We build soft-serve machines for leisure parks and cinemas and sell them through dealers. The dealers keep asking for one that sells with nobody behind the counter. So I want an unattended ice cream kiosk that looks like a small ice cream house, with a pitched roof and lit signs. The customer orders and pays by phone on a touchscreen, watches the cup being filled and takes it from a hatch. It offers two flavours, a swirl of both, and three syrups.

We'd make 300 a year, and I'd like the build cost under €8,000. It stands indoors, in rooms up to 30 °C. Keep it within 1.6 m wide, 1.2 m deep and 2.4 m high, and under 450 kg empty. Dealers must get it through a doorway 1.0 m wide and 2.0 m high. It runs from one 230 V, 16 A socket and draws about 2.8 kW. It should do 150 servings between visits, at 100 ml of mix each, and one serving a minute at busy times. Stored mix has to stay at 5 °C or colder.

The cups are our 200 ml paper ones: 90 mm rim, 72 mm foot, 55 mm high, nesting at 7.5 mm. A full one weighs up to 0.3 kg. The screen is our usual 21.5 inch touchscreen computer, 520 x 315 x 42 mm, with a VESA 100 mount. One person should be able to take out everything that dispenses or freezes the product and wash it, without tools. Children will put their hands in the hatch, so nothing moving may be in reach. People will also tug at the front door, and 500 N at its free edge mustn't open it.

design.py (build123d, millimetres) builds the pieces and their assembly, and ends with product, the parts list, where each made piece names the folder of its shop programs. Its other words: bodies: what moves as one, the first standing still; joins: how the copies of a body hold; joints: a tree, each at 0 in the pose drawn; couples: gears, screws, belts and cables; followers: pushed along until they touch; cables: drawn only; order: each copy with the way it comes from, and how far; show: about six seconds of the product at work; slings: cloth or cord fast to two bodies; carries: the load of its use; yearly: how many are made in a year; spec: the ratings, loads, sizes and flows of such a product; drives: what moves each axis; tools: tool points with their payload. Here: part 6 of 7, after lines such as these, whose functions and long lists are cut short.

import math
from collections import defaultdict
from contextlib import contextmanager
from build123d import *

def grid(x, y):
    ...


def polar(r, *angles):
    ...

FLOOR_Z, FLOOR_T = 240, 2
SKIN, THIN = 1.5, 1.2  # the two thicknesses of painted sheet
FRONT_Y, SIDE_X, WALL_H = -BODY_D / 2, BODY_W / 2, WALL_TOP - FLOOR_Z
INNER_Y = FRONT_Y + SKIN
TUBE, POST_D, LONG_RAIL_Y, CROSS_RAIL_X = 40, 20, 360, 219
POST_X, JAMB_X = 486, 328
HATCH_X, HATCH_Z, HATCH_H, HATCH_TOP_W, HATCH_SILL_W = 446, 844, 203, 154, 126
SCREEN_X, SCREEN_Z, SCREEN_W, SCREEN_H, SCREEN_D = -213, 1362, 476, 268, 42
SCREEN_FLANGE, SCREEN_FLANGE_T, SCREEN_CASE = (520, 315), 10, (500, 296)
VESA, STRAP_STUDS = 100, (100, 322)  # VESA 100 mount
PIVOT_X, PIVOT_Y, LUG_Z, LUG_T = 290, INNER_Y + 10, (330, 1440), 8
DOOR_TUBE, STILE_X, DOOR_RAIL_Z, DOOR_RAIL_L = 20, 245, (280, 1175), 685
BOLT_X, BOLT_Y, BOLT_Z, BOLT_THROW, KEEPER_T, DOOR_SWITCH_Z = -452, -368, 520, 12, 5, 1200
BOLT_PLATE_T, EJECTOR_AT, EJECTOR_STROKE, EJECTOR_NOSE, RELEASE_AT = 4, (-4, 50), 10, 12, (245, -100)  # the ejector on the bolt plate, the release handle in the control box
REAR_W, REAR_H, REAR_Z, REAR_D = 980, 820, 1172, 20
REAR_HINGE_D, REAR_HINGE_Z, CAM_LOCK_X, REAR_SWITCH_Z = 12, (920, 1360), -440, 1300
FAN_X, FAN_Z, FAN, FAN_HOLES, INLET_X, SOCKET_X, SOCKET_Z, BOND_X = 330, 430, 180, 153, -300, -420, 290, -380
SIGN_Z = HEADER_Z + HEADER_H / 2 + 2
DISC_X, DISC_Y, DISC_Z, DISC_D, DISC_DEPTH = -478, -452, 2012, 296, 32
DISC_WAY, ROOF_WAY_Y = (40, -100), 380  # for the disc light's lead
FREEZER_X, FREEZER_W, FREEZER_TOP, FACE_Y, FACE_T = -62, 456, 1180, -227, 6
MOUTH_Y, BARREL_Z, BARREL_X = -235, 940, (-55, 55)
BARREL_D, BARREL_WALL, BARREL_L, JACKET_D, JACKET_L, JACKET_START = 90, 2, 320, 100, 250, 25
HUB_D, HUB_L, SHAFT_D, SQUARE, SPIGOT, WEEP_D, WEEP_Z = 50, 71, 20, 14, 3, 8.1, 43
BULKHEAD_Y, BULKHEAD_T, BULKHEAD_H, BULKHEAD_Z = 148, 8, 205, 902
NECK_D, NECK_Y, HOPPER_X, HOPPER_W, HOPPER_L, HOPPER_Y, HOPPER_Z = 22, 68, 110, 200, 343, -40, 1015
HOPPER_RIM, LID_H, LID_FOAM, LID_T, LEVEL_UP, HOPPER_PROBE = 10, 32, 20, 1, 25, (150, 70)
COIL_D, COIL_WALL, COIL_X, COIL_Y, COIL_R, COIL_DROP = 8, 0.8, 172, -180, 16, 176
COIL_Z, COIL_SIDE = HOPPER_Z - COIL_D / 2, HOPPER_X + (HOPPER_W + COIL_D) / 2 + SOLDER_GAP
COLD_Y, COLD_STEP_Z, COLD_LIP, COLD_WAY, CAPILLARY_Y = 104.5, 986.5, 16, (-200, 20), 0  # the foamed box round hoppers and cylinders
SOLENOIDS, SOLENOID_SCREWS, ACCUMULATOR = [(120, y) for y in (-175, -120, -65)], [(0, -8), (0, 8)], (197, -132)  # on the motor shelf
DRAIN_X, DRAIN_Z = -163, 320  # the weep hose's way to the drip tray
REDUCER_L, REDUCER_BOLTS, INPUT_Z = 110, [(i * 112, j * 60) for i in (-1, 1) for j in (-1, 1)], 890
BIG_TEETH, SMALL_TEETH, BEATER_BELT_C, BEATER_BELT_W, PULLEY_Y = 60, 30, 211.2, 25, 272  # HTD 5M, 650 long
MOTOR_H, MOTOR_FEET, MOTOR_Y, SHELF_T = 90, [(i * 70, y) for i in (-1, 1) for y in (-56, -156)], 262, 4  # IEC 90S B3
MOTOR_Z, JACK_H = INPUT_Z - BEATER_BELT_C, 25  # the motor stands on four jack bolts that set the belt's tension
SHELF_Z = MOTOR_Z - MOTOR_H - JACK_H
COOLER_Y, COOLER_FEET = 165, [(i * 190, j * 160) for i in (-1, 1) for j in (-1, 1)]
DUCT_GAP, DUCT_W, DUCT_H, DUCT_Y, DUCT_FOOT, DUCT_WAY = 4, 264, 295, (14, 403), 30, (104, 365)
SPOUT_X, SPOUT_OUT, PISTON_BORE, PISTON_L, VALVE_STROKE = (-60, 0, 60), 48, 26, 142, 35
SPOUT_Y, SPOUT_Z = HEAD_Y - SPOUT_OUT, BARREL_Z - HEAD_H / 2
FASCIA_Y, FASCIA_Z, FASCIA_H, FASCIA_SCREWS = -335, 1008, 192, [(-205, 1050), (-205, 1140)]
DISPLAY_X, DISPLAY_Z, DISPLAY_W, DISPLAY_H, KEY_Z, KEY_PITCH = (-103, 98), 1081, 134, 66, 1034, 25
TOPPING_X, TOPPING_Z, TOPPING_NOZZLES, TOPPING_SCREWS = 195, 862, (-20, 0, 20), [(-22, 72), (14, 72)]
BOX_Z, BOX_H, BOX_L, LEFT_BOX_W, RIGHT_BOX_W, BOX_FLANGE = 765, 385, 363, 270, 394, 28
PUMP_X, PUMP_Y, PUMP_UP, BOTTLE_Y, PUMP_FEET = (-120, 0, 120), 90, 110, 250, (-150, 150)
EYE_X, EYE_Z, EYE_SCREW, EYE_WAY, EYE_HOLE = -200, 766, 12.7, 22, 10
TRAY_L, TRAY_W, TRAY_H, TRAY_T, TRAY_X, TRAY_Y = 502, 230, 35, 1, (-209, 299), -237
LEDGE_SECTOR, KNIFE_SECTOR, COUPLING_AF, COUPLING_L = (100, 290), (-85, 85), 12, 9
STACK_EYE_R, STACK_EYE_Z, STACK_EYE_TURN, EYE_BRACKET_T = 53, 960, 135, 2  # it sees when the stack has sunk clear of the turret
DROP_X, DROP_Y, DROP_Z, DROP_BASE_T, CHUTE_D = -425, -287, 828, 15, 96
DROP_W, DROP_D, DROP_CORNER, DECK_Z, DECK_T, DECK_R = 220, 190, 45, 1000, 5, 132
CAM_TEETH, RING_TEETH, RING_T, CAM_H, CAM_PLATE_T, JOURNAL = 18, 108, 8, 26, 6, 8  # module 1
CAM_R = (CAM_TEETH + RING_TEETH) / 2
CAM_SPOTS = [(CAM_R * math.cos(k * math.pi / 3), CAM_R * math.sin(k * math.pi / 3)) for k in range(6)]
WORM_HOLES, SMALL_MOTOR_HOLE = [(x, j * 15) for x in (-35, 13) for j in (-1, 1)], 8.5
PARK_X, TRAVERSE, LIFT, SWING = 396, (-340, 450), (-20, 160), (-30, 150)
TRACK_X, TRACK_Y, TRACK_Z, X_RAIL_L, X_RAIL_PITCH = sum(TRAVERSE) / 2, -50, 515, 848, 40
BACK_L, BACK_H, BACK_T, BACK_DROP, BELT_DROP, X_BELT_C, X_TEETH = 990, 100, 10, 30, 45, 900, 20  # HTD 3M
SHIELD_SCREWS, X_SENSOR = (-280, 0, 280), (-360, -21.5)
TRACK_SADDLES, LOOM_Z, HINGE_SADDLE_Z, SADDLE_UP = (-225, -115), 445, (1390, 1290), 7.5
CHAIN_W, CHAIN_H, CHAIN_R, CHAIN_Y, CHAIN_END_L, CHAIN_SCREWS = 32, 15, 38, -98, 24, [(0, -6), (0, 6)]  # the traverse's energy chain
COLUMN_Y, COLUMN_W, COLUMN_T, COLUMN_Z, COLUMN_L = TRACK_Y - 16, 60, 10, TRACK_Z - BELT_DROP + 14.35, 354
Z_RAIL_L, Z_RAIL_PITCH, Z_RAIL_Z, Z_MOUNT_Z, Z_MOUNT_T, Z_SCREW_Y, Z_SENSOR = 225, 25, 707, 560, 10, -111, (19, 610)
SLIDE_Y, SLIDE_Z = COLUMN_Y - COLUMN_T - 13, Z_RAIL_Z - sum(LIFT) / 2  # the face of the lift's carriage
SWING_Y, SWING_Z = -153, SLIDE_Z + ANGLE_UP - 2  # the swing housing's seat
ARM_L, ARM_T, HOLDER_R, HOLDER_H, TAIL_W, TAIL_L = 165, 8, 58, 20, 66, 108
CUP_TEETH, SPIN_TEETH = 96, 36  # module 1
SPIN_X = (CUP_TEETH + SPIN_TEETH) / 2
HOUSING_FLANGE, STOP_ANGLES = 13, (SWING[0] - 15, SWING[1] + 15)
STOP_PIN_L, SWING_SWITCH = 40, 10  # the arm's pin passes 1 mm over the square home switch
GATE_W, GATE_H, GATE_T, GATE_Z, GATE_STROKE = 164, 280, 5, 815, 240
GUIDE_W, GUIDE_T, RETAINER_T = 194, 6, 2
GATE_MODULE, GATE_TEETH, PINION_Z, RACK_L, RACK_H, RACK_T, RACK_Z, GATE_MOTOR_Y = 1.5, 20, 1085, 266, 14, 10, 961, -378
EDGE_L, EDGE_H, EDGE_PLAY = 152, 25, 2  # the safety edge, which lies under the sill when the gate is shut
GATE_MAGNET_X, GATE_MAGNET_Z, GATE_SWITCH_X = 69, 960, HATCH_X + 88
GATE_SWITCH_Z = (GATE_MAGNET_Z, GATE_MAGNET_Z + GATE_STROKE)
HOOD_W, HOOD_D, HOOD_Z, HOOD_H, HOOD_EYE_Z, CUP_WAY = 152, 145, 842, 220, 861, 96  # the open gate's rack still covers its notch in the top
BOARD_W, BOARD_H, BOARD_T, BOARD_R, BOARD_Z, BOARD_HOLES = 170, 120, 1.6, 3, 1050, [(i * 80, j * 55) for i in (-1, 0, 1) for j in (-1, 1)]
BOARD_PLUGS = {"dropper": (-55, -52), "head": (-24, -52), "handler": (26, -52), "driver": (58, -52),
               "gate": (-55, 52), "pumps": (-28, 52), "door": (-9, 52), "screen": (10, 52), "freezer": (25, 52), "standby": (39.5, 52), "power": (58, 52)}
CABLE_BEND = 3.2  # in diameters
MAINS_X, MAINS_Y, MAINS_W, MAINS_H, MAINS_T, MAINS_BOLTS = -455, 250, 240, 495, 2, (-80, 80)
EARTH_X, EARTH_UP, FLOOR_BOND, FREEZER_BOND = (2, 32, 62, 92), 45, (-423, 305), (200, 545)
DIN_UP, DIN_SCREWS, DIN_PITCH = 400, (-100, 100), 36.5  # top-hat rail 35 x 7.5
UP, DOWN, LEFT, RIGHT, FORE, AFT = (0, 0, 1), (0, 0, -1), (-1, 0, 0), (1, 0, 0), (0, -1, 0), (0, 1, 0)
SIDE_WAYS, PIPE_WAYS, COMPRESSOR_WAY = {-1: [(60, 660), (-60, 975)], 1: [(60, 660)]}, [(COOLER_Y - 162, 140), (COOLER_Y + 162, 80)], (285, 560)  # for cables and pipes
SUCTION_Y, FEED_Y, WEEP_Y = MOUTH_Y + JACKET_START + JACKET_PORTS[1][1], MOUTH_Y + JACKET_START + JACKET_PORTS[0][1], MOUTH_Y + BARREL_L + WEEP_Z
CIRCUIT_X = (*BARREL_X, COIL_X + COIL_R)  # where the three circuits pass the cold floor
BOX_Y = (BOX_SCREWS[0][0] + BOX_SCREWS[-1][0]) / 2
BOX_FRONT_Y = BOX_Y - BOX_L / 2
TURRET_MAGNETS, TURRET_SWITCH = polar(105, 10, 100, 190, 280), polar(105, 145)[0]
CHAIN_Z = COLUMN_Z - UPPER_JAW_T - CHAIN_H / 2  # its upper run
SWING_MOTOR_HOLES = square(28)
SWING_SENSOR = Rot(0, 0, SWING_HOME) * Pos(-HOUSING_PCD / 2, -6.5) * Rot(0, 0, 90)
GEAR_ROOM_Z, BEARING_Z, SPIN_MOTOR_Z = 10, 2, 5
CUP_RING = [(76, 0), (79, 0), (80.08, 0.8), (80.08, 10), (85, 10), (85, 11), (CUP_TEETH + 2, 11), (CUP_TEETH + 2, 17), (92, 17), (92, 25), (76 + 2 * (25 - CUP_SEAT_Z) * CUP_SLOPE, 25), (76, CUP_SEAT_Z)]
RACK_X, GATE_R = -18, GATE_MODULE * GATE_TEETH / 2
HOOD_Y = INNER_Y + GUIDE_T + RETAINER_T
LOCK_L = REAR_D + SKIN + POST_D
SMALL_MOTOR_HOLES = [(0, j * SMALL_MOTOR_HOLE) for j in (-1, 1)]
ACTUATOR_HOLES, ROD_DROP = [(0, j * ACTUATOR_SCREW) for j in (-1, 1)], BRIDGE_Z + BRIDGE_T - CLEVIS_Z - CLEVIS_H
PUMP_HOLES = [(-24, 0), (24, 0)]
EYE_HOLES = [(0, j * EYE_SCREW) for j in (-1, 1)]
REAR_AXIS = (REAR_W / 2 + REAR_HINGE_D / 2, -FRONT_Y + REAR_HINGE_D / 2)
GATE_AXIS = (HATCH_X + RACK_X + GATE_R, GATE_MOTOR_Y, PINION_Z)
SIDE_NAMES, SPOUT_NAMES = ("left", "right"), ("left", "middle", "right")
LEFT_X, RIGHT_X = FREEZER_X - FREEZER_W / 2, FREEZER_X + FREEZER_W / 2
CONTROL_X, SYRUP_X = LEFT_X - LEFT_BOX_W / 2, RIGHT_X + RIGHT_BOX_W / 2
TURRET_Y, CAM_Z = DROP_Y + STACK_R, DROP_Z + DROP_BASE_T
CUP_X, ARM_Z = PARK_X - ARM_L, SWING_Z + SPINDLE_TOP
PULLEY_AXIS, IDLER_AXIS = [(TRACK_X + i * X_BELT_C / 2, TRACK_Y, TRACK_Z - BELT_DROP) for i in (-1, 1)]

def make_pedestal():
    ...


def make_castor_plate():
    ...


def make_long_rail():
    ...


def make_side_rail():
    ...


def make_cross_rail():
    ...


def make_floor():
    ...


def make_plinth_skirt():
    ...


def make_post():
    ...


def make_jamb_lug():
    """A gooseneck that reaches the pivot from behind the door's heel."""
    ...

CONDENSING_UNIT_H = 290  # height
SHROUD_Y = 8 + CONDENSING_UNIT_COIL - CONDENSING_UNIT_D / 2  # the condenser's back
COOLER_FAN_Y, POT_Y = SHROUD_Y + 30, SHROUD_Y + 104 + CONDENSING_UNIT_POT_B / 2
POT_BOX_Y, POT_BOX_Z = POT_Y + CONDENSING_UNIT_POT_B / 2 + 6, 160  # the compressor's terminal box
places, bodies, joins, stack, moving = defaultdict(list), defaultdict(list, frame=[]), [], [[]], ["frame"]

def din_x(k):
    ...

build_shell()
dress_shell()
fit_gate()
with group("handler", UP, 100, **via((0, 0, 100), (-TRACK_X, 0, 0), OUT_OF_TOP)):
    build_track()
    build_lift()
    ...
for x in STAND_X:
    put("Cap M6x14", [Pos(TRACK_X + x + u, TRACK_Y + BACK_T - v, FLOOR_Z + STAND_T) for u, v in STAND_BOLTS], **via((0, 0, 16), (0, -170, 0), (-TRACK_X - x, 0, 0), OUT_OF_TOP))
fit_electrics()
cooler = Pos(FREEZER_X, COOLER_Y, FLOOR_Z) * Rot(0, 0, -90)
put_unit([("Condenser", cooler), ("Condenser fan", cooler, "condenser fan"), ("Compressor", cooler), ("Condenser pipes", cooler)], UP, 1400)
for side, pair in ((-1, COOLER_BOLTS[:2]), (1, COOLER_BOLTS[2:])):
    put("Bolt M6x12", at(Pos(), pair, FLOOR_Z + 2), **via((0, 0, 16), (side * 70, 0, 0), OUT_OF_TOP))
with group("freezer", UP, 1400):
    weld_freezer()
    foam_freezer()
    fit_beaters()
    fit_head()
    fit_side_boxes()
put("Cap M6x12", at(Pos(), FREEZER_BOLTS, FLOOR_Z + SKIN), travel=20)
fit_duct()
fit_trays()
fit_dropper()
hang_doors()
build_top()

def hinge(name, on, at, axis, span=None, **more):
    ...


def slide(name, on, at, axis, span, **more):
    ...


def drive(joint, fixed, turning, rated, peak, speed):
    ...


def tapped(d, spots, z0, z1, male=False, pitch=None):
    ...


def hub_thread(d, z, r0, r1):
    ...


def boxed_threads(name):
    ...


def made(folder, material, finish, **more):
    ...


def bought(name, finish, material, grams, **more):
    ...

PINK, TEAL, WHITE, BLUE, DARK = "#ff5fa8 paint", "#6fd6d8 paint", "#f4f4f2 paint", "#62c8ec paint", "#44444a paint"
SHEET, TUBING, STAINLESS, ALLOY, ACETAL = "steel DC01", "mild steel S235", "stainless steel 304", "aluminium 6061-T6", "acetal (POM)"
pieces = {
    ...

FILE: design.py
    "Lift column": made("lift_column", ALLOY, "aluminium"),
    "Upper jaw": made("upper_jaw", ALLOY, "aluminium"),
    "Lower jaw": made("lower_jaw", ALLOY, "aluminium"),
    "Lift motor mount": made("lift_motor_mount", ALLOY, "aluminium"),
    "Lift bracket": made("lift_bracket", ALLOY, "aluminium"),
    "Swing housing": made("swing_housing", ALLOY, "aluminium"),
    "Swing spindle": made("swing_spindle", STAINLESS, "stainless steel"),
    "Swing arm": made("swing_arm", ALLOY, "aluminium"),
    "Cup holder": made("cup_holder", ACETAL, "white plastic"),
    "Cup ring": made("cup_ring", ACETAL, "black plastic"),
    "Spin pinion": made("spin_pinion", "PA12", "white plastic"),
    "Holder cover": made("holder_cover", ACETAL, "white plastic"),
    "Mains plate": made("mains_plate", SHEET, "zinc steel"),
    "Mains cover": made("mains_cover", SHEET, "zinc steel"),
    "Cover end": made("cover_end", SHEET, "zinc steel"),
    "Motion board": made("motion_board", "FR4", "green"),
    "Castor top": bought("levelling castor, 63 mm wheel, plate 90 x 90, 500 kg", "zinc steel", "steel", 250),
    "Castor fork": bought("levelling castor, 63 mm wheel, plate 90 x 90, 500 kg", "#55555a paint", "aluminium", 750),
    "Castor wheel": bought("levelling castor, 63 mm wheel, plate 90 x 90, 500 kg", "black plastic", "PA6", 100),
    "Side pane": bought("toughened glass 524 x 654 x 4", "clear", "glass", 3430),
    "Pane clip": bought("nylon glazing clip 20 x 27 for 6 mm, hole 4.5", "white plastic", "PA6", 4),
    "Front pane": bought("toughened glass 608 x 852 x 5", "clear", "glass", 6480),
    "Setting block": bought("glazier's setting block 80 x 8 x 3, hard EPDM", "black rubber", "rubber EPDM", 2.3),
    "Touchscreen": bought("21.5 inch open-frame touchscreen computer 520 x 315 x 42, 12 V 36 W, VESA 100", "#7fd4ee plastic", "steel", 4800, threads=tapped(4, grid(VESA, VESA), -SCREEN_D, 8 - SCREEN_D)),
    "Bolt case": bought("solenoid door bolt 24 V 0.3 A, sprung shut, bevelled, throw 12, with an eye for a release cable", "zinc steel", "steel", 150),
    "Door bolt": bought("solenoid door bolt 24 V 0.3 A, sprung shut, bevelled, throw 12, with an eye for a release cable", "stainless steel", "steel", 30),
    "Ejector case": bought("sprung door ejector M12 x 1.5, stroke 10, 8 to 12 N", "zinc steel", "steel", 24, threads=tapped(12, [(0, 0)], 0, 28, True, 1.5)),
    "Ejector pin": bought("sprung door ejector M12 x 1.5, stroke 10, 8 to 12 N", "white plastic", "acetal (POM)", 2),
    "Release handle": bought("pull knob M12 x 1.5 with a Bowden cable 1000 long, pull 25", "red plastic", "steel", 55, threads=tapped(12, [(0, 0)], 0, -12, True, 1.5)),
    "Hinge lower": bought("weld-on lift-off hinge 12 x 80", PINK, "mild steel S235", 38),
    "Hinge upper": bought("weld-on lift-off hinge 12 x 80", PINK, "mild steel S235", 26),
    "Lock barrel": bought("cam lock 19 x 40, cam 46", "chrome", "zinc", 45, threads=tapped(19, [(0, 0)], 0, 1 - LOCK_L, True, 1)),
    "Lock plug": bought("cam lock 19 x 40, cam 46", "chrome", "brass", 35, threads=tapped(4, [(0, 0)], -LOCK_L - 2, 9 - LOCK_L)),
    "Lock nut": bought("cam lock 19 x 40, cam 46", "zinc steel", "steel", 6, threads=tapped(19, [(0, 0)], 0, 4, pitch=1)),
    "Lock cam": bought("cam lock 19 x 40, cam 46", "zinc steel", "steel", 14),
    "Fan": bought("axial fan 180 x 65, 230 V 50 W", "black paint", "aluminium", 1500, threads=tapped(4, grid(FAN_HOLES, FAN_HOLES), 0, 12)),
    "Fan guard": bought("wire finger guard for a 180 mm fan", "chrome", "steel", 85),
    "Mains inlet": bought("round locking mains inlet 230 V 16 A, M20", "black plastic", "PA6", 25, threads=tapped(20, [(0, 0)], 0, -12, True, 1.5)),
    "Earth lug": bought("bare ring terminal 2.5 mm2, M4", "tin", "copper", 1.2),
    "Grommet": bought("rubber grommet for a 10 mm hole, 10 x 7, 1.5 mm panel", "black rubber", "rubber", 0.7, flexible=True),
    "Cord grommet": bought("rubber grommet for a 20 mm hole, 20 x 15, 1.5 mm panel", "black rubber", "rubber", 2, flexible=True),
    "Face grommet": bought("rubber grommet for a 24 mm hole, 24 x 18, 6 mm panel", "black rubber", "rubber", 3.5, flexible=True),
    "Loom grommet": bought("rubber grommet for a 50 mm hole, 50 x 43, 1.5 mm panel", "black rubber", "rubber", 7, flexible=True),
    "Cable saddle": bought("adhesive cable saddle 16 x 16 with its tie", "white plastic", "PA6", 1.2),
    "Chain end": bought("end bracket of an energy chain, inside 25 x 10, radius 38, 26 links of 20", "black plastic", "PA6-GF30", 5),
    "Dust filter": bought("mesh dust filter 390 x 380 on a frame of magnet strip", "black plastic", "magnet", 150),
    "Front stay": bought("braided aramid cord 3 x 450 with spliced loops, 6 kN", "black fabric", "cord", 5, flexible=True),
    "Rear stay": bought("braided aramid cord 3 x 890 with spliced loops, 6 kN", "black fabric", "cord", 8, flexible=True),
    "Motor key": bought("parallel key DIN6885 A 8 x 7 x 32, steel C45", "steel", "steel", 13),
    "Reducer key": bought("parallel key DIN6885 A 5 x 5 x 25, steel C45", "steel", "steel", 5),
    "Swing key": bought("parallel key DIN6885 A 3 x 3 x 12, steel C45", "steel", "steel", 0.8),
    "Stop pin": bought("hardened dowel pin 6 m6 x 40, steel, ISO 8734", "ground steel", "bearing steel", 9),
    "Inlet nut": bought("lock nut M20 x 1.5", "black plastic", "PA6", 3, threads=tapped(20, [(0, 0)], 0, 5, pitch=1.5)),
    "Work light": bought("LED bar 500 mm, 12 V 7 W", "white plastic", "aluminium", 60),
    "Sign light": bought("LED bar 1000 mm, 12 V 14 W", "white plastic", "aluminium", 120),
    "Disc light": bought("LED panel 160 x 160, 12 V 8 W", "white plastic", "aluminium", 130),
    "Reed switch": bought("adhesive reed switch 24 V 0.5 A", "black plastic", "ABS", 5),
    "Temperature probe": bought("adhesive NTC temperature probe 10 k", "black plastic", "epoxy", 3),
    "Level probe": bought("conductive level probe M12 x 1.5, PTFE and 316, with its seal", "stainless steel", "stainless steel 316", 18, threads=tapped(12, [(0, 0)], 0, -11, True, 1.5)),
    "Home switch": bought("flat inductive home switch 24 V NPN, side-sensing, range 4 mm", "black plastic", "ABS", 6),
    "Swing switch": bought("inductive home switch 10 x 10 x 25, 24 V NPN, top-sensing, range 4 mm", "black plastic", "ABS", 7),
    "Photocell": bought("diffuse photocell 24 V", "black plastic", "ABS", 20, threads=tapped(3, EYE_HOLES, 0, 8)),
    "Safety edge": bought("miniature safety edge 24 V, 8k2, rubber lip 5 x 25, 152 long, self-adhesive", "black rubber", "rubber EPDM", 18),
    "Gate motor": bought("self-locking gear motor 5840, 24 V 1 A, 60 rpm, 1 N m", "zinc steel", "steel", 360, threads=tapped(4, WORM_HOLES, 0, -6)),
    "Gate motor shaft": bought("self-locking gear motor 5840, 24 V 1 A, 60 rpm, 1 N m", "ground steel", "steel", 14),
    "Turret motor": bought("self-locking gear motor 5840, 24 V 1 A, 10 rpm, 3.5 N m", "zinc steel", "steel", 360, threads=tapped(4, WORM_HOLES, 0, -6)),
    "Turret motor shaft": bought("self-locking gear motor 5840, 24 V 1 A, 10 rpm, 3.5 N m", "ground steel", "steel", 14),
    "Release motor": bought("spur gear motor 25 mm, 24 V 40 rpm, 0.5 N m", "zinc steel", "steel", 95, threads=tapped(3, SMALL_MOTOR_HOLES, 0, -5)),
    "Release motor shaft": bought("spur gear motor 25 mm, 24 V 40 rpm, 0.5 N m", "ground steel", "steel", 2),
    "Spin motor": bought("spur gear motor 25 mm, 24 V 130 rpm, 0.09 N m", "zinc steel", "steel", 90, threads=tapped(3, SMALL_MOTOR_HOLES, 0, -5)),
    "Spin motor shaft": bought("spur gear motor 25 mm, 24 V 130 rpm, 0.09 N m", "ground steel", "steel", 2),
    "Swing motor": bought("geared DC motor 36-555 with Hall encoder and keyed shaft, 24 V 1.5 A, 60 rpm, 3 N m", "zinc steel", "steel", 440, threads=tapped(3, SWING_MOTOR_HOLES, 0, -7)),
    "Swing shaft": bought("geared DC motor 36-555 with Hall encoder and keyed shaft, 24 V 1.5 A, 60 rpm, 3 N m", "ground steel", "steel", 12),
    "Traverse motor": bought("closed-loop NEMA stepper motor 23, 56 x 56 with encoder, D shaft 8 x 24 with a flat 20 long, 1.2 N m", "black paint", "steel", 780),
    "Traverse shaft": bought("closed-loop NEMA stepper motor 23, 56 x 56 with encoder, D shaft 8 x 24 with a flat 20 long, 1.2 N m", "ground steel", "steel", 20),
    "Lift motor": bought("lead screw stepper motor 17 x 48, Tr8 x 2, 270 long", "black paint", "steel", 350, threads=tapped(3, grid(31, 31), 0, -4.5)),
    "Lift screw": bought("lead screw stepper motor 17 x 48, Tr8 x 2, 270 long", "stainless steel", "steel", 95),
    "Lift nut": bought("lead screw stepper motor 17 x 48, Tr8 x 2, 270 long", "brass", "brass", 13),
    "Traverse rail": bought("profile rail and carriage miniature 15, long, 848 long, 6.37 kN", "ground steel", "bearing steel", 900),
    "Traverse carriage": bought("profile rail and carriage miniature 15, long, 848 long, 6.37 kN", "ground steel", "bearing steel", 92, threads=tapped(3, grid(25, 25), 16, 11.5)),
    "Lift rail": bought("profile rail and carriage miniature 12, long, 225 long, 3.72 kN", "ground steel", "bearing steel", 146),
    "Lift carriage": bought("profile rail and carriage miniature 12, long, 225 long, 3.72 kN", "ground steel", "bearing steel", 54, threads=tapped(3, grid(20, 20), 13, 9.5)),
    "Traverse pulley": bought("timing pulley HTD 3M, 20 teeth, 9 mm belt, bore 8", "aluminium", "aluminium", 11, threads=hub_thread(4, 3.75, 4, 8)),
    "Idler sleeve": bought("toothed idler HTD 3M, 20 teeth, on ball bearings, bore 5", "ground steel", "steel", 3),
    "Idler": bought("toothed idler HTD 3M, 20 teeth, on ball bearings, bore 5", "aluminium", "aluminium", 9),
    "Traverse belt": bought("timing belt round-tooth 3 mm, 9 wide, endless, 1860 long, 620 teeth", "black rubber", "rubber", 37, flexible=True),
    "Reducer pulley": bought("timing pulley HTD 5M, 60 teeth, 25 mm belt, bore 15 with keyway", "aluminium", "aluminium", 590, threads=hub_thread(6, 6, 9.8, 20)),
    "Motor pulley": bought("timing pulley HTD 5M, 30 teeth, 25 mm belt, bore 24 with keyway", "aluminium", "aluminium", 135, threads=hub_thread(6, 6, 15.3, 21)),
    "Beater belt": bought("timing belt round-tooth 5 mm, 25 wide, endless, 650 long, 130 teeth", "black rubber", "rubber", 62, flexible=True),
    "Beater motor": bought("IEC foot motor 90S B3, 1.1 kW, 1420 rpm, 230 V with capacitor and thermal cut-out", "#3f6fa8 paint", "aluminium", 12100),
    "Beater motor shaft": bought("IEC foot motor 90S B3, 1.1 kW, 1420 rpm, 230 V with capacitor and thermal cut-out", "ground steel", "steel", 400),
    "Reducer case": bought("twin-output freezer reducer 4:1, centres 110, square sockets 14", "grey paint", "aluminium", 5200),
    "Reducer input": bought("twin-output freezer reducer 4:1, centres 110, square sockets 14", "ground steel", "steel", 900),
    "Reducer output": bought("twin-output freezer reducer 4:1, centres 110, square sockets 14", "ground steel", "steel", 300),
    "Condenser": bought("refrigeration condensing unit R449A, 230 V, 1500 W at -10 C", "zinc steel", "zinc steel", 9500),
    "Condenser fan": bought("refrigeration condensing unit R449A, 230 V, 1500 W at -10 C", "aluminium", "aluminium", 165),
    "Compressor": bought("refrigeration condensing unit R449A, 230 V, 1500 W at -10 C", "black steel", "mild steel S235", 16500),
    "Condenser pipes": bought("refrigeration condensing unit R449A, 230 V, 1500 W at -10 C", "copper", "copper", 512),
    "Solenoid valve": bought("refrigerant solenoid valve, shut at rest, 6 mm solder ends, coil 230 V 8 W", "brass", "brass", 260, threads=tapped(4, SOLENOID_SCREWS, 0, 8)),
    "Accumulator": bought("suction line accumulator 0.25 litres, 9.5 mm solder ends, stud M8", "black steel", "steel", 420, threads=tapped(8, [(0, 0)], 0, -14, True)),
    "Cold foam": bought("two-part polyurethane pouring resin, which rises to a rigid foam of 35 kg/m3", "#f0e2a8 plastic", "foam", 750),
    "Beater seal": bought("slip-on face seal for a 20 mm beater shaft, free width 9.2, food-grade silicone", "red rubber", "silicone", 4),
    "Swing seal": bought("shaft seal 18 x 28 x 5", "black rubber", "rubber NBR", 4),
    "Piston ring": bought("O-ring 20.5 x 3, food-grade silicone", "red rubber", "silicone", 1),
    "Pin screw M4x10": bought("knurled hand screw M4x10, head 12 x 8, stainless", "stainless steel", STAINLESS, 8.1, threads=tapped(4, [(0, 0)], 0, -10, True)),
    "Hand screw M4x10": bought("flat knurled hand screw M4x10, head 16 x 3.5, stainless", "stainless steel", STAINLESS, 6.5, threads=tapped(4, [(0, 0)], 0, -10, True)),
    "Hand screw M4x12": bought("flat knurled hand screw M4x12, head 16 x 3.5, stainless", "stainless steel", STAINLESS, 6.7, threads=tapped(4, [(0, 0)], 0, -12, True)),
    "Valve actuator": bought("electric linear actuator 24 V 1.5 A, 300 N, 15 mm/s, stroke 35, with end switches", "aluminium", "aluminium", 330, threads=tapped(4, ACTUATOR_HOLES, 0, 8)),
    "Valve rod": bought("electric linear actuator 24 V 1.5 A, 300 N, 15 mm/s, stroke 35, with end switches", "stainless steel", "steel", 50, threads=tapped(5, [(0, 0)], -ROD_DROP, 12 - ROD_DROP)),
    "Display": bought("freezer display module 12 V", "#2c2c30 plastic", "ABS", 70),
    "Key": bought("self-adhesive membrane key 14 mm", "#f0609c plastic", "PET", 0.4),
    "Syrup pump": bought("peristaltic pump 24 V 5 W", "white plastic", "ABS", 110, threads=tapped(3, PUMP_HOLES, 0, 5)),
    "Syrup bottle": bought("syrup bottle 1.7 litres", "white plastic", "HDPE", 130),
    "Cup": bought("paper cup 200 ml, rim 90, nesting at 7.5", "#8fd0ea plastic", "card", 6, prop=True),
    "Stepper driver": bought("closed-loop stepper driver 24 V 4 A", "black paint", "aluminium", 280),
    "Stop station": bought("emergency stop station, two contacts", "yellow plastic", "ABS", 160),
    "Motion supply": bought("enclosed power supply 24 V 350 W, 14.6 A", "aluminium", "aluminium", 760, threads=boxed_threads("Motion supply")),
    "Light supply": bought("enclosed power supply 12 V 100 W, 8.5 A", "aluminium", "aluminium", 340, threads=boxed_threads("Light supply")),
    "Freezer controller": bought("twin-cylinder soft-serve controller 230 V: draw, level, temperature and motor current inputs, three valve outputs", "grey plastic", "ABS V0", 300, threads=boxed_threads("Freezer controller")),
    "Din rail": bought("top-hat rail 35 x 7.5, 224 long", "zinc steel", "steel", 75),
    "Breaker": bought("residual-current breaker with overcurrent trip, 230 V C16 A 30 mA", "white plastic", "PA6 V0", 200),
    "Contactor": bought("modular contactor 25 A, two poles", "white plastic", "PA6 V0", 210),
    "Buffer module": bought("supercapacitor buffer module 24 V 5 A, 1 kJ, with a mains-failure contact", "grey plastic", "PA6 V0", 240),
    "Terminal block": bought("rail terminal block, six ways, 32 A", "grey plastic", "PA6 V0", 80),
    "Buffer": bought("rubber buffer 12 x 10 with a steel sleeve", "black rubber", "rubber", 2),
    "Cam spacer": bought("aluminium spacer 8 x 4.3 x 26", "aluminium", "aluminium", 3),
    "Hex coupling": bought("brass hexagon coupling 12 x 9, bore 4, for a set screw M3", "brass", "brass", 8, threads=hub_thread(3, COUPLING_L / 2, 2, COUPLING_AF / 2)),
    "Circlip": bought("external circlip DIN 471, 15 x 1", "black steel", "spring steel", 1, flexible=True),
    "Cup bearing outer": bought("thin section bearing 80 x 100 x 10, radial, with shields that don't rub", "ground steel", "bearing steel", 85),
    "Cup bearing inner": bought("thin section bearing 80 x 100 x 10, radial, with shields that don't rub", "ground steel", "bearing steel", 65),
    "Swing bearing outer": {"bought": "BEARING 6902"},
    "Swing bearing inner": {"bought": "BEARING 6902"},
    "Cable gland": {"bought": "GLAND M12"},
    "Gland nut": {"bought": "ISO4035 M12x1.5"},
    "Head stud": {"bought": "ROD M8x40"},
    "Idler nut": {"bought": "ISO7040 M5"},
    "Magnet": {"bought": "MAGNET 10x10"},
    "Cam magnet": {"bought": "MAGNET 6x3"},
    "Tapping screw": {"bought": "TAPPING 3.5x13"},
    "E-clip": {"bought": "DIN6799 6"},
    "Hinge washer": {"bought": "NYLON M8"},
    "Standoff M3x8": {"bought": "STANDOFF M3x8"},
    "Bolt M6x12": {"bought": "ISO4017 M6x12"},
    "Bolt M8x12": {"bought": "ISO4017 M8x12"},
    "Bolt M8x55": {"bought": "ISO4017 M8x55"},
    "Button M3x6": {"bought": "ISO7380 M3x6"},
    "Button M3x8": {"bought": "ISO7380 M3x8"},
    "Button M3x12": {"bought": "ISO7380 M3x12"},
    "Button M4x6": {"bought": "ISO7380 M4x6"},
    "Button M4x8": {"bought": "ISO7380 M4x8"},
    "Button M4x10": {"bought": "ISO7380 M4x10"},
    "Button M4x12": {"bought": "ISO7380 M4x12"},
    "Button M4x16": {"bought": "ISO7380 M4x16"},
    "Button M4x30": {"bought": "ISO7380 M4x30"},
    "Button M5x12": {"bought": "ISO7380 M5x12"},
    "Button M5x16": {"bought": "ISO7380 M5x16"},
    "Button M5x25": {"bought": "ISO7380 M5x25"},
    "Button M5x30": {"bought": "ISO7380 M5x30"},
    "Button M6x10": {"bought": "ISO7380 M6x10"},
    "Button M6x12": {"bought": "ISO7380 M6x12"},
    "Cap M3x10": {"bought": "ISO4762 M3x10"},
    "Cap M3x12": {"bought": "ISO4762 M3x12"},
    "Cap M3x14": {"bought": "ISO4762 M3x14"},
    "Cap M4x12": {"bought": "ISO4762 M4x12"},
    "Cap M4x20": {"bought": "ISO4762 M4x20"},
    "Cap M4x45": {"bought": "ISO4762 M4x45"},
    "Cap M6x12": {"bought": "ISO4762 M6x12"},
    "Cap M6x14": {"bought": "ISO4762 M6x14"},
    "Cap M6x40": {"bought": "ISO4762 M6x40"},
    "Cap M6x80": {"bought": "ISO4762 M6x80"},
    "Cap M8x20": {"bought": "ISO4762 M8x20"},
    "Clinch nut M4": {"bought": "CLINCH M4"},
    "Clinch nut M6": {"bought": "CLINCH M6"},
    "Nut M3": {"bought": "ISO4032 M3"},
    "Nut M4": {"bought": "ISO4032 M4"},
    "Nut M5": {"bought": "ISO4032 M5"},
    "Nut M6": {"bought": "ISO4032 M6"},
    "Nut M8": {"bought": "ISO4032 M8"},
    "Set screw M3x4": {"bought": "ISO4026 M3x4"},
    "Set screw M4x4": {"bought": "ISO4026 M4x4"},
    "Set screw M4x6": {"bought": "ISO4026 M4x6"},
    "Set screw M4x8": {"bought": "ISO4026 M4x8"},
    "Set screw M6x6": {"bought": "ISO4026 M6x6"},
    "Set screw M6x10": {"bought": "ISO4026 M6x10"},
    "Stud M3x18": {"bought": "STUD M3x18"},
    "Stud M4x10": {"bought": "STUD M4x10"},
    "Stud M4x16": {"bought": "STUD M4x16"},
    "Stud M5x12": {"bought": "STUD M5x12"},
    "Sunk M3x10": {"bought": "ISO10642 M3x10"},
    "Sunk M4x10": {"bought": "ISO10642 M4x10"},
    "Sunk M5x16": {"bought": "ISO10642 M5x16"},
}

joints = [
    slide("traverse", "frame", (PARK_X, COLUMN_Y, TRACK_Z), RIGHT, [x - PARK_X for x in TRAVERSE], moves="carriage"),
    hinge("traverse pulley", "frame", PULLEY_AXIS, AFT),
    hinge("idler", "frame", IDLER_AXIS, AFT),
    slide("lift", "carriage", (PARK_X, SLIDE_Y, SLIDE_Z), UP, LIFT),
    hinge("lift screw", "carriage", (PARK_X, Z_SCREW_Y, Z_MOUNT_Z), UP),
    hinge("swing", "lift", (PARK_X, SWING_Y, ARM_Z), UP, SWING, moves="arm"),
    hinge("cup spin", "arm", (CUP_X, SWING_Y, ARM_Z + ARM_T), UP, moves="cup ring"),
    hinge("spin pinion", "arm", (CUP_X + SPIN_X, SWING_Y, ARM_Z + ARM_T), UP),
    *[slide(f"{name} valve", "frame", (FREEZER_X + x, SPOUT_Y, BARREL_Z), UP, (0, VALVE_STROKE)) for x, name in zip(SPOUT_X, SPOUT_NAMES)],
    *[hinge(f"cam {k + 1}", "frame", (DROP_X + x, DROP_Y + y, CAM_Z), UP) for k, (x, y) in enumerate(CAM_SPOTS)],
    hinge("cam ring", "frame", (DROP_X, DROP_Y, CAM_Z), UP),
    hinge("turret", "frame", (DROP_X, TURRET_Y, DECK_Z), UP),
    slide("gate", "frame", (HATCH_X, INNER_Y + GUIDE_T / 2, GATE_Z + GATE_H / 2), UP, (0, GATE_STROKE)),
    hinge("gate pinion", "frame", GATE_AXIS, AFT),
    *[hinge(f"{name} beater", "frame", (FREEZER_X + x, BULKHEAD_Y, BARREL_Z), AFT) for x, name in zip(BARREL_X, SIDE_NAMES)],
    hinge("reducer input", "frame", (FREEZER_X, PULLEY_Y, INPUT_Z), AFT),
    hinge("beater motor", "frame", (FREEZER_X, PULLEY_Y, MOTOR_Z), AFT),
    hinge("condenser fan", "frame", (cooler * Pos(0, COOLER_FAN_Y, CONDENSING_UNIT_H / 2 + 10)).position, RIGHT),
    *[hinge(f"castor {k}", "frame", place.position, UP) for k, place in enumerate(places["Castor top"], 1)],
    *[hinge(f"wheel {k}", f"castor {k}", place.position, Plane(place).z_dir) for k, place in enumerate(places["Castor wheel"], 1)],
    slide("door bolt", "frame", (BOLT_X, BOLT_Y, BOLT_Z), LEFT, (0, BOLT_THROW)),
    slide("door ejector", "frame", places["Ejector pin"][0].position, FORE, (0, EJECTOR_STROKE)),
    hinge("front door", "frame", (PIVOT_X, PIVOT_Y, LUG_Z[0]), UP, (0, 90), after={"door bolt": BOLT_THROW}, holds_by="hand"),
    hinge("rear door", "frame", (*REAR_AXIS, REAR_HINGE_Z[0]), DOWN, (0, 120), after={"rear lock": 90}, holds_by="hand"),
    hinge("rear lock", "rear door", (CAM_LOCK_X, REAR_D - FRONT_Y, REAR_Z), AFT, (0, 90), holds_by="hand"),
]

couples = [
    {"follows": "traverse pulley", "drive": "traverse", "ratio": 360 / (3 * X_TEETH), "between": ["Traverse pulley-1", "Lower jaw-1"], "belt": "Traverse belt-1"},  # the jaw is no wheel: it clamps the belt
    {"follows": "idler", "drive": "traverse pulley", "between": ["Idler-1", "Traverse pulley-1"], "belt": "Traverse belt-1"},
    {"follows": "lift screw", "drive": "lift", "ratio": -180, "between": ["Lift screw-1", "Lift nut-1"], "unit": True},
    {"follows": "spin pinion", "drive": "cup spin", "ratio": -CUP_TEETH / SPIN_TEETH, "between": ["Spin pinion-1", "Cup ring-1"]},
    {"follows": "cam ring", "drive": "cam 1", "ratio": -CAM_TEETH / RING_TEETH, "between": ["Ring gear-1", "Drive cam-1"]},
    *[{"follows": f"cam {k}", "drive": "cam ring", "ratio": -RING_TEETH / CAM_TEETH, "between": [f"Scroll cam-{k - 1}", "Ring gear-1"]} for k in range(2, 7)],
    {"follows": "gate pinion", "drive": "gate", "ratio": 180 / (math.pi * GATE_R), "between": ["Gate pinion-1", "Gate rack-1"]},
    {"follows": "reducer input", "drive": "left beater", "ratio": 4, "between": ["Reducer input-1", "Reducer output-1"], "unit": True},
    {"follows": "right beater", "drive": "reducer input", "ratio": 0.25, "between": ["Reducer output-2", "Reducer input-1"], "unit": True},
    {"follows": "beater motor", "drive": "reducer input", "between": ["Motor pulley-1", "Reducer pulley-1"], "belt": "Beater belt-1"},
]

drives = [
    drive("traverse", "Traverse motor-1", "Traverse shaft-1", 60, 120, 250),
    drive("lift", "Lift motor-1", "Lift screw-1", 100, 250, 25),
    drive("swing", "Swing motor-1", "Swing shaft-1", 3, 6, 90),
    drive("cup spin", "Spin motor-1", "Spin motor shaft-1", 0.2, 0.5, 290),
    *[drive(f"{name} valve", f"Valve actuator-{k + 1}", f"Valve rod-{k + 1}", 300, 450, 15) for k, name in enumerate(SPOUT_NAMES)],
    drive("cam 1", "Release motor-1", "Release motor shaft-1", 0.5, 1, 240),
    drive("turret", "Turret motor-1", "Turret motor shaft-1", 2, 5, 36),
    drive("gate", "Gate motor-1", "Gate motor shaft-1", 45, 60, 90),
    drive("left beater", "Beater motor-1", "Beater motor shaft-1", 26, 52, 1060),
    drive("door bolt", "Bolt case-1", "Door bolt-1", 10, 15, 100),
]

def cable(d, finish, *corners, **legs):
    """A run on the frame through its corners, then on each body in legs. A coordinate that is _ stays as it was."""
    through, last = [], (0, 0, 0)
    for body, leg in (("frame", corners), *legs.items()):
        points = [Vector(last := tuple(old if new is _ else new for old, new in zip(last, corner))) for corner in leg]
        ways = [(b - a).normalized() for a, b in zip(points, points[1:])]
        marks = [(points[0], ways[0])] if leg else []
        for p, u, v in zip(points[1:], ways, ways[1:]):
            lead = CABLE_BEND * d * math.tan(math.radians(u.get_angle(v) / 2))
            marks += [(p - u * lead, u), (p + v * lead, v)]
        marks += [(points[-1], ways[-1])] if leg else []
        through += [[body.replace("_", " "), [round(c, 1) for c in p], [round(c, 3) for c in way]] for p, way in marks]
    return {"d": d, "finish": finish, "through": through}


def plug(name):
    x, z = BOARD_PLUGS[name]
    return CONTROL_X - x, BOX_FRONT_Y + 8, BOARD_Z + z


def din(k, up, y=280):
    """An upper or lower terminal of the device k on the rail."""
    return din_x(k), y, FLOOR_Z + DIN_UP + up * 42


_ = None
MAINS, LOOM, SIGNAL, EARTH, HOSE = "black rubber", "grey rubber", "blue rubber", "#7fb800 plastic", "white rubber"

# The ways that several leads share. They are tied together as looms, every 200 mm to the sheet they run along; only the ties at moving loops are drawn
GAP_X = -312  # between the mains cover and the freezer
TO_COOLING = [din(2, -1, 292), (_, _, 560), (GAP_X, _, _), (_, 365, _)]
TO_FREEZER = [(-365, 290, 410), (_, 297, 440), (_, _, 540), (GAP_X, _, _), (_, 240, 590), (_, 72, 650), (FREEZER_X + COLD_WAY[0], _, _)]
TO_COLD_BOX = [*TO_FREEZER, (_, COLD_WAY[1], 760)]
TO_CONTROL_BOX = [(_, _, 702), (-305, _, _), (_, _, 742), (-350, _, _)]
TO_DROPPER = [plug("dropper"), (_, 30, _), (-342, _, 947)]
TO_HEAD = [plug("head"), (_, 48, _), (-328, _, 947), (_, -60, _), (-300, _, 975)]
TO_PUMPS = [plug("pumps"), (_, 105, _), (-352, 276, 1020), (_, _, 748), (_, 362, _), (226, _, _), (_, 50, _), (_, _, 790)]
TO_GATE = [plug("gate"), (_, 135, _), (-336, 292, 1040), (_, _, 738), (_, 370, _), (574, _, _), (_, _, 580), (_, -371, _)]
HINGE_LOOM_Y = INNER_Y + POST_D + SADDLE_UP
TO_HINGE = [(586, _, _), (_, _, 568), (_, -358, _), (_, _, HINGE_SADDLE_Z[0] + 32), (400, HINGE_LOOM_Y, _), (JAMB_X, _, _), (_, _, HINGE_SADDLE_Z[0] - 10)]
ON_DOOR = [(STILE_X, HINGE_LOOM_Y, HINGE_SADDLE_Z[1] + 10), (_, _, 1255), (100, -385, _), (SCREEN_X + SCREEN_CASE[0] / 2, -390, _)]
SWITCH_X = TUBE / 2 - POST_X + 3
FRONT_SWITCH, REAR_SWITCH = [(SWITCH_X, _, _), (_, INNER_Y + 15, _)], [(SWITCH_X, _, _), (_, -INNER_Y - 15, _)]
TO_LIGHTS = [(-430, 280, 560), (-450, 292, _), (-592, _, _), (_, 325, 600), (_, _, 700), (-572, _, 760), (_, _, 1540), (_, -250, _)]
TO_HANDLER = [plug("handler"), (_, 70, _), (-344, 42, 930), (_, _, 640)]
CHAIN_LOOP_X, CHAIN_LOW = PARK_X + 42, CHAIN_Z - 2 * CHAIN_R
TO_TRACK = [*TO_HANDLER, (_, _, 400), (_, TRACK_Y - SADDLE_UP, _), (_, _, LOOM_Z), (TRACK_SADDLES[-1] + 30, _, _), (-10, CHAIN_Y, CHAIN_LOW), (CHAIN_LOOP_X, _, _)]
ON_CARRIAGE = [(CHAIN_LOOP_X, CHAIN_Y, CHAIN_Z), (PARK_X - 45, _, _)]
TO_LIFT = [*ON_CARRIAGE, (_, _, 520), (PARK_X - 55, -84, 550), (_, _, 635), (PARK_X - 60, -125, _), (_, _, 600)]
LUG_IN, LUG_DOWN = 2.1, 14
TWO_CORE = 4  # sheathed, 2 x 0.25 mm2: both leads of a reed switch
TO_EARTH_STUD = [(_, MAINS_Y + LUG_IN, _), (_, _, FLOOR_Z + EARTH_UP - LUG_DOWN)]
VALVE_X, VALVE_Y, VALVE_Z = FREEZER_X + SOLENOIDS[0][0], [MOTOR_Y + spot[1] for spot in SOLENOIDS], SHELF_Z + 14
SUCTION_Z, TRAP_X, TRAP_Y = 785, FREEZER_X + ACCUMULATOR[0], MOTOR_Y + ACCUMULATOR[1]
TO_TRAP = [(TRAP_X, TRAP_Y, _), (_, _, SHELF_Z + 170)]
JACKET_Z = BARREL_Z - JACKET_D / 2
INLETS = [*[[(_, _, JACKET_Z - 15), (_, FEED_Y, _), (_, _, JACKET_Z)]] * 2, [(_, _, COIL_Z - 10), (_, COIL_Y + 20, _), (_, COIL_Y, COIL_Z), (FREEZER_X + COIL_X, _, _)]]
EYE_PLUG, SWING_PLUG = polar(STACK_EYE_R + EYE_BRACKET_T + 20, STACK_EYE_TURN)[0], (SWING_SENSOR * Pos(0, SWING_SWITCH / 2)).position

# 230 V, 16 A: inlet, 30 mA breaker, terminal block, all under the mains cover; from there the two supplies, the freezer controller, the beater contactor (motor, 7.5 A)
#   and the cooling contactor (compressor and condenser fan 5 A, cabinet fan 0.3 A). The 7 mm mains cables are 1.5 mm2. The inlet's locking plug is the disconnect.
#   Earth: inlet, floor, vent panel and freezer each have a wire to a stud of their own on the mains plate.
#   The freezer controller switches both contactors and the three solenoid valves. It reads the displays with their keys (their tails aren't drawn), four temperature probes,
#   two level probes, the head switch, which stops the beaters when the head is off, and the board's draw output, which starts beaters and cooling a second before a valve opens.
#   A cylinder's solenoid valve shuts at its set temperature or when its hopper is low; the motor's current cuts the beaters out at 1.3 times the listed rated torque.
#   The hopper coil's valve holds the probes under the floors, where the mix is coldest, between -1 and 0 C.
#   Each side has a ready contact, which opens when its mix is low, above 5 C or too soft. The stop button's second contact lies in the beater contactor's coil.
# 24 V motion, 14.6 A: motion supply, motion contactor, then the motion board (7.5 A fuse) and the stepper driver (4 A: traverse motor and encoder).
#   The stop button and the switches of both doors lie in series with that contactor's coil, so each cuts handler, dropper, gate and pumps.
#   The board reads this rail, and sells no more if it stays up with the front door unbolted.
# 24 V standby, 5 A: motion supply, buffer module, the board's second fuse; it feeds the controller, the door bolt and the three draw valves.
#   When the motion rail or the mains fails, the board shuts the valves (90 J each of the buffer's 1000). With the door open, service keys on the screen work them while held.
#   With no power at all, the release handle in the control box draws the door bolt.
#   Board plugs: dropper (bridges for release and turret motors, cam and turret switches; head (bridges for three valve actuators;
#   handler (A4988 for the lift, bridges for swing and spin, swing encoder, three home switches); gate (bridge, two end switches, and the safety edge,
#   which reverses the gate); pumps (three MOSFETs); door (MOSFET for the bolt); driver (step, direction, enable, alarm); screen (RS-485);
#   freezer (MOSFET for draw, two ready contacts); standby (with the buffer's mains-failure contact).
# 12 V, 8.5 A: light supply; touchscreen computer 3 A, work light, sign light and disc light 2.4 A.
cables = [
    cable(7, MAINS, (SOCKET_X, 393, SOCKET_Z), (_, 335, _), (GAP_X, _, 345), (_, _, 480), (_, 290, 570), (din_x(0), _, _), din(0, -1, 290)),
    cable(3, EARTH, (SOCKET_X + 6, 393, SOCKET_Z), (_, 370, _), (MAINS_X + EARTH_X[0], 330, FLOOR_Z + 18), *TO_EARTH_STUD),
    cable(3, EARTH, (FLOOR_BOND[0], FLOOR_BOND[1] - LUG_DOWN, FLOOR_Z + LUG_IN), *TO_EARTH_STUD),
    cable(3, EARTH, (LEFT_X - LUG_IN, FREEZER_BOND[0], FREEZER_BOND[1] - LUG_DOWN), (_, _, FLOOR_Z + 18), (_, 300, _), (MAINS_X + EARTH_X[3], _, _), *TO_EARTH_STUD),
    cable(3, EARTH, (BOND_X, -FRONT_Y - LUG_IN, SOCKET_Z - LUG_DOWN), (_, _, FLOOR_Z + 18), (_, 375, _), (MAINS_X + EARTH_X[2], 330, _), *TO_EARTH_STUD),
    cable(7, MAINS, din(0, 1), (_, _, 708), (din_x(5), _, _), din(5, 1)),
    *[cable(7, MAINS, din(5, 1, y), (_, _, 706), (din_x(k), _, _), din(k, 1, y)) for k, y in ((1, 264), (2, 272))],
    cable(4, MAINS, din(5, -1, 265), (_, _, 552.5)),
    cable(4, MAINS, din(5, -1, 292), (_, _, 545), (-425, _, _), (_, 280, 520)),
    cable(4, MAINS, din(5, -1, 298), (_, _, 400), (-435, _, _), (-415, 290, _)),
    cable(4, SIGNAL, (-402, 290, 420), (_, 300, 440), (_, _, 560), (din_x(2), 297, 580), (_, _, 598)),
    cable(7, MAINS, din(1, -1, 292), (_, _, 572), (GAP_X, _, _), (_, 240, 620), (_, 60, 660), (-228, _, _), (_, 180, MOTOR_Z), (FREEZER_X - 135, _, _)),
    cable(7, MAINS, *TO_COOLING, (215, _, _), (_, COMPRESSOR_WAY[0], _), (138, _, _), (_, _, 470), (_, 250, FLOOR_Z + POT_BOX_Z), (_, COOLER_Y, _), (FREEZER_X + POT_BOX_Y + 20, _, _)),
    cable(4, MAINS, *TO_COOLING, (RIGHT_X + DUCT_WAY[0], _, _), (_, _, FAN_Z + FAN / 2)),
    cable(4, MAINS, (FREEZER_X + POT_BOX_Y + 2, COOLER_Y + 25, FLOOR_Z + POT_BOX_Z + 28), (_, _, 520), (FREEZER_X + SHROUD_Y + 79, _, _), (_, COOLER_Y + 15, 429)),
    *[cable(4, MAINS, *TO_FREEZER, (_, _, 780), (0, _, _), (VALVE_X, y, _), (_, _, SHELF_Z + 70)) for y in VALVE_Y],
    cable(6, SIGNAL, *TO_COLD_BOX, (_, _, 975), (-248, -80, 985), (-217, -150, 1002), (_, -265, _), (-165, _, 1030), (_, FASCIA_Y + THIN + 10, 1060)),
    cable(4, SIGNAL, (-99.5, FASCIA_Y + 7, DISPLAY_Z), (-29.5, _, _)),
    *[cable(3, SIGNAL, *TO_COLD_BOX, (_, _, BARREL_Z - 33), (_, COLD_Y - 2.3, _), (FREEZER_X + x - 8, _, _), (FREEZER_X + x, MOUTH_Y + BARREL_L + 15, _)) for x in BARREL_X],
    *[cable(3, SIGNAL, *TO_COLD_BOX, (_, _, 960), (_, HOPPER_PROBE[1], 1001), (-245, _, _), (-232, 45, 1009), (FREEZER_X + i * HOPPER_PROBE[0], _, _), (_, HOPPER_PROBE[1] - 4, HOPPER_Z - 2.5)) for i in (-1, 1)],
    *[cable(TWO_CORE, SIGNAL, *TO_FREEZER, (_, 175, 720), (_, _, HOPPER_Z + LEVEL_UP), (FREEZER_X + i * HOPPER_X, _, _), (_, HOPPER_Y + HOPPER_L / 2 + 11, _)) for i in (-1, 1)],
    cable(TWO_CORE, SIGNAL, *TO_COLD_BOX, (_, _, 975), (-248, -80, 985), (-205, -190, 994), (_, FACE_Y + FACE_T + 3, _), (FREEZER_X - 12, _, _)),
    *[cable(d, MAINS, (din_x(k), 265, 552.5), din(k, -1, 265)) for k, d in ((3, 7), (4, 6))],
    cable(6, MAINS, din(3, 1, 292), *TO_CONTROL_BOX, (_, _, 1102), (_, 120, _), (plug("power")[0], _, _), plug("power")),
    cable(6, MAINS, din(4, 1, 286), *TO_CONTROL_BOX, (_, _, 1102), (_, 110, _), (plug("standby")[0], _, _), plug("standby")),
    cable(5, MAINS, din(3, 1, 292), *TO_CONTROL_BOX, (_, _, 855), (-400, 200, _), (_, 21.5, _)),
    *[cable(4, finish, din(k, 1, 297), *TO_CONTROL_BOX, (_, _, z), (-431, _, _)) for k, z, finish in ((3, 800, SIGNAL), (1, 810, MAINS))],
    cable(3, SIGNAL, (-499, 302, 800), (-513, _, _), (_, 56, _), (-358, _, _), (_, _, 752), (-585, _, _), (_, -365, _), (_, _, DOOR_SWITCH_Z + 6), *FRONT_SWITCH),
    cable(3, SIGNAL, (SWITCH_X, INNER_Y + 15, DOOR_SWITCH_Z - 6), (_, -365, _), (-585, _, _), (_, _, 748), (_, 365, _), (_, _, REAR_SWITCH_Z + 6), *REAR_SWITCH),
    cable(3, SIGNAL, din(3, 1, 258), (_, _, 696), (-590, _, _), (_, 365, _), (_, _, REAR_SWITCH_Z - 6), *REAR_SWITCH),
    cable(5, SIGNAL, plug("freezer"), (_, 90, _), (-342, 282, _), (_, _, 742), (-303, _, _), (_, 296, 530), (-380, _, _), (_, _, 445), (_, 290, 425)),
    cable(4, SIGNAL, plug("driver"), (_, 45, _), (_, _, 900), (-455, _, _), (_, 21.5, _)),
    cable(7, LOOM, (-425, 21.5, 865), (_, 50, _), (-362, _, _), (_, _, 690), (-395, 70, 620), (_, _, PULLEY_AXIS[2]), (_, 36, _)),
    cable(4, LOOM, plug("door"), (_, 75, _), (-350, 64, 1000), (_, _, 744), (-592, _, _), (_, -368, _), (_, _, BOLT_Z + 9), (BOLT_X - 64, _, _)),
    cable(5, "black plastic", (LEFT_X - RELEASE_AT[0], BOX_Y - RELEASE_AT[1], BOX_Z + THIN - 20), (_, _, 728), (-585, _, _), (_, 200, 690), (_, BOLT_Y, _), (_, _, BOLT_Z), (BOLT_X - 64, _, _)),  # the release's Bowden cable
    cable(5, LOOM, *TO_DROPPER, (_, -70, _), (DROP_X, _, 983), (_, -111, _)),
    cable(4, LOOM, *TO_DROPPER, (_, -130, _), (DROP_X + CAM_R, -170, 960), (_, DROP_Y, _), (_, _, 929)),
    cable(TWO_CORE, SIGNAL, *TO_DROPPER, (_, -95, _), (-490, _, _), (_, -220, _), (_, _, 878), (-488, -257, _)),
    cable(TWO_CORE, SIGNAL, *TO_DROPPER, (_, -95, _), (DROP_X + TURRET_SWITCH[0], _, _), (_, TURRET_Y + TURRET_SWITCH[1], _), (_, _, DECK_Z - 6)),
    cable(3, SIGNAL, *TO_DROPPER, (_, -95, _), (DROP_X + EYE_PLUG[0], _, _), (_, DROP_Y + EYE_PLUG[1], STACK_EYE_Z)),
    *[cable(4, LOOM, *TO_HEAD, (-245, _, _), (-207, -120, 1002), (_, -247, _), (-180, -255, 1045), (_, -240, 1175), (FREEZER_X + x, _, _), (_, SPOUT_Y + 20, _)) for x in SPOUT_X],
    cable(3, SIGNAL, *TO_HEAD, (-260, _, _), (_, COLD_WAY[1] - 4, 930), (_, _, 830), (FREEZER_X + EYE_X + EYE_WAY, _, EYE_Z), (_, -34, _), (FREEZER_X + EYE_X + 7, _, _)),
    *[cable(4, LOOM, *TO_PUMPS, (SYRUP_X + x, 15, 830), (_, _, BOX_Z + THIN + PUMP_UP), (_, PUMP_Y - 48, _)) for x in PUMP_X],
    cable(5, LOOM, *TO_GATE, (_, _, 1215), (GATE_AXIS[0], -361.5, _), (_, _, PINION_Z + 100)),
    *[cable(TWO_CORE, SIGNAL, *TO_GATE, (_, _, z), (GATE_SWITCH_X + 25, -392, _), (GATE_SWITCH_X + 5, _, _)) for z in GATE_SWITCH_Z],
    cable(3, SIGNAL, *TO_GATE, (_, _, HOOD_EYE_Z), (_, HOOD_Y + HOOD_D / 2, _), (HATCH_X + HOOD_W / 2 + 21, _, _)),
    cable(2.5, SIGNAL, *TO_GATE, (_, _, 1240), (HATCH_X - 60, _, _), (_, _, 1340), (HATCH_X + RACK_X - 17, -385, _), (_, _, 1330),  # a coiled lead follows the gate
          gate=[(HATCH_X + RACK_X - 17, HOOD_Y - 1, GATE_Z + GATE_H), (_, _, GATE_Z + EDGE_H + 10), (_, HOOD_Y - 2.5, GATE_Z + EDGE_H - 5)]),
    cable(4, SIGNAL, plug("screen"), (_, 150, _), (-364, 284, 1060), (_, _, 728), (_, 378, _), *TO_HINGE, front_door=ON_DOOR),
    cable(6, LOOM, (-344.5, 265, 530), (GAP_X - 10, _, _), (_, 378, _), (_, _, 728), *TO_HINGE, front_door=ON_DOOR),
    cable(5, LOOM, *TO_LIGHTS, (_, -345, _), (-400, _, _), (-375, -373, 1545), (-355, _, _)),
    cable(4, LOOM, *TO_LIGHTS, (-510, -300, _), (_, _, SIGN_Z), (0, _, _), (_, -423, _), (14, -426, SIGN_Z + 22), (44, -415, SIGN_Z + 18)),
    cable(4, LOOM, *TO_LIGHTS, (-510, -300, _), (_, _, 1730), (DISC_X + DISC_WAY[0], -335, 1765), (_, -389.5, DISC_Z + DISC_WAY[1]), (_, -468, _), (_, -459, DISC_Z - 70)),
    cable(3, SIGNAL, *TO_HANDLER, (-395, -53, 570), (_, _, TRACK_Z + X_SENSOR[1]), (TRACK_X + X_SENSOR[0] - 6, _, _)),
    cable(CHAIN_H, "black plastic", (TRACK_X + CHAIN_END_L / 2, CHAIN_Y, CHAIN_LOW), (CHAIN_LOOP_X, _, _), carriage=[ON_CARRIAGE[0], (PARK_X + CHAIN_END_L / 2, _, _)]),
    cable(5, LOOM, *TO_TRACK, carriage=[*ON_CARRIAGE, (_, -120, 535), (PARK_X - 21, _, _)]),
    cable(3, SIGNAL, *TO_TRACK, carriage=[*ON_CARRIAGE, (_, -83, 545), (PARK_X + 45, _, _), (_, -80, 620), (PARK_X + Z_SENSOR[0] + 4, _, _)]),
    cable(5, LOOM, *TO_TRACK, carriage=TO_LIFT, lift=[(PARK_X, SWING_Y, 520), (_, _, 541.5)]),
    cable(3, SIGNAL, *TO_TRACK, carriage=TO_LIFT, lift=[(PARK_X - 45, SWING_Y, 560), (_, _, SWING_Z + HOUSING_FLANGE + 3.5), (_, SWING_Y + SWING_PLUG.Y - 14, _), (PARK_X + SWING_PLUG.X - 10, _, _), (PARK_X + SWING_PLUG.X, SWING_Y + SWING_PLUG.Y, _)]),
    cable(4, LOOM, *TO_TRACK, carriage=TO_LIFT, lift=[(PARK_X - 10, -190, 520), (PARK_X - 25, -200, 560), (_, _, 590)], arm=[(CUP_X + SPIN_X, SWING_Y, 640), (_, _, 675)]),
    # Refrigerant, which doesn't burn: the liquid line feeds three solenoid valves, and a capillary from each feeds the left jacket, the right jacket and the hopper coil.
    # All three return to the accumulator, and from it to the compressor.
    *[cable(6, "copper", (FREEZER_X + 220, COOLER_Y + 162, 320), (190, _, _), (_, _, 490), (_, 270, _), (148, _, _), (_, _, VALVE_Z), (VALVE_X + 46, _, _), (_, y, _), (VALVE_X + 25, _, _)) for y in VALVE_Y],
    *[cable(2.5, "copper", (VALVE_X - 25, y, VALVE_Z), (VALVE_X - 34, _, _), (_, 30, _), (40, CAPILLARY_Y, _), (_, _, 820), (FREEZER_X + x, _, _), *inlet) for x, y, inlet in zip(CIRCUIT_X, VALVE_Y, INLETS)],
    *[cable(9.5, "copper", (FREEZER_X + x, SUCTION_Y, JACKET_Z), (_, _, SUCTION_Z), (TRAP_X, _, _), *TO_TRAP) for x in BARREL_X],
    cable(9.5, "copper", (FREEZER_X + CIRCUIT_X[2], SUCTION_Y, COIL_Z - COIL_DROP), (_, _, SUCTION_Z), *TO_TRAP),
    cable(9.5, "copper", (TRAP_X, TRAP_Y - 25, 660), (_, 60, _), (215, _, _), (_, 3, 600), (_, _, 380), (FREEZER_X + 220, _, _)),
    # What weeps past a beater's seal runs to the drip tray, where it is seen
    *[cable(10, HOSE, (FREEZER_X + x, WEEP_Y, BARREL_Z - HUB_D / 2 - 37), (_, _, 815), (FREEZER_X + DRAIN_X, _, _), (_, 2, _), (_, _, DRAIN_Z - 2), (_, -80, _), (_, TRAY_Y + TRAY_W / 2 - 20, FLOOR_Z + TRAY_H + 8)) for x in BARREL_X],
    *[cable(6, HOSE, (SYRUP_X + 20 + x * 0.9, BOTTLE_Y, 775), (_, _, 1085), (SYRUP_X + x + 10, PUMP_Y + 16, _), (_, _, 893)) for x in PUMP_X],
    *[cable(6, HOSE, (SYRUP_X + x - 10, PUMP_Y + 16, 893), (_, _, 978 + 9 * k), (213, 30, _), (_, SPOUT_Y, _), (FREEZER_X + TOPPING_X + TOPPING_NOZZLES[2 - k], _, _), (_, _, TOPPING_Z + 38))
      for k, x in enumerate(PUMP_X)],
]


def station(x, y):
    """The traverse and swing that bring the cup to x, y."""
    angle = math.asin(min((SWING_Y - y) / ARM_L, 1))
    return {"traverse": round(x + ARM_L * math.cos(angle) - PARK_X, 1), "swing": round(math.degrees(angle), 1)}


CATCH_LIFT, FILL_LIFT = 43, (85, 50)
HAND_OVER_LIFT = HOOD_Z - ARM_Z - ARM_T - BEARING_Z - CUP_RING[-2][1]  # the cup ring is flush with the hood's floor
show = [
    {"move": {**station(DROP_X, DROP_Y), "turret": 90}, "seconds": 1.1},
    {"move": {"lift": CATCH_LIFT}, "seconds": 0.3},
    {"move": {"cam 1": 360}, "seconds": 0.4},
    {"move": {"lift": 0}, "seconds": 0.3},
    {"move": station(FREEZER_X, SPOUT_Y), "seconds": 0.6},
    {"move": {"lift": FILL_LIFT[0]}, "seconds": 0.4},
    {"move": {"middle valve": VALVE_STROKE, "left beater": 540, "cup spin": 360, "lift": FILL_LIFT[1]}, "seconds": 1.0},
    {"move": {"middle valve": 0, "lift": LIFT[0]}, "seconds": 0.4},
    {"move": station(FREEZER_X + TOPPING_X, SPOUT_Y), "seconds": 0.4},
    {"move": station(HATCH_X, SWING_Y - ARM_L), "seconds": 0.6},
    {"move": {"lift": HAND_OVER_LIFT}, "seconds": 0.5},
    {"move": {"gate": GATE_STROKE}, "seconds": 0.6},
]


def placed(name, piece):
    return [place * piece for place in places[name]]


if __name__ == "__main__":
    assembly = Compound(children=[
        *placed("Floor", make_floor()),  # Floor
        *placed("Pedestal", make_pedestal()),  # Pedestal
        *placed("Castor plate", make_castor_plate()),  # Castor plate
        *placed("Long rail", make_long_rail()),  # Long rail
        *placed("Side rail", make_side_rail()),  # Side rail
        *placed("Cross rail", make_cross_rail()),  # Cross rail
        *placed("Plinth skirt", make_plinth_skirt()),  # Plinth skirt
        *placed("Post", make_post()),  # Post
        *placed("Jamb lug", make_jamb_lug()),  # Jamb lug
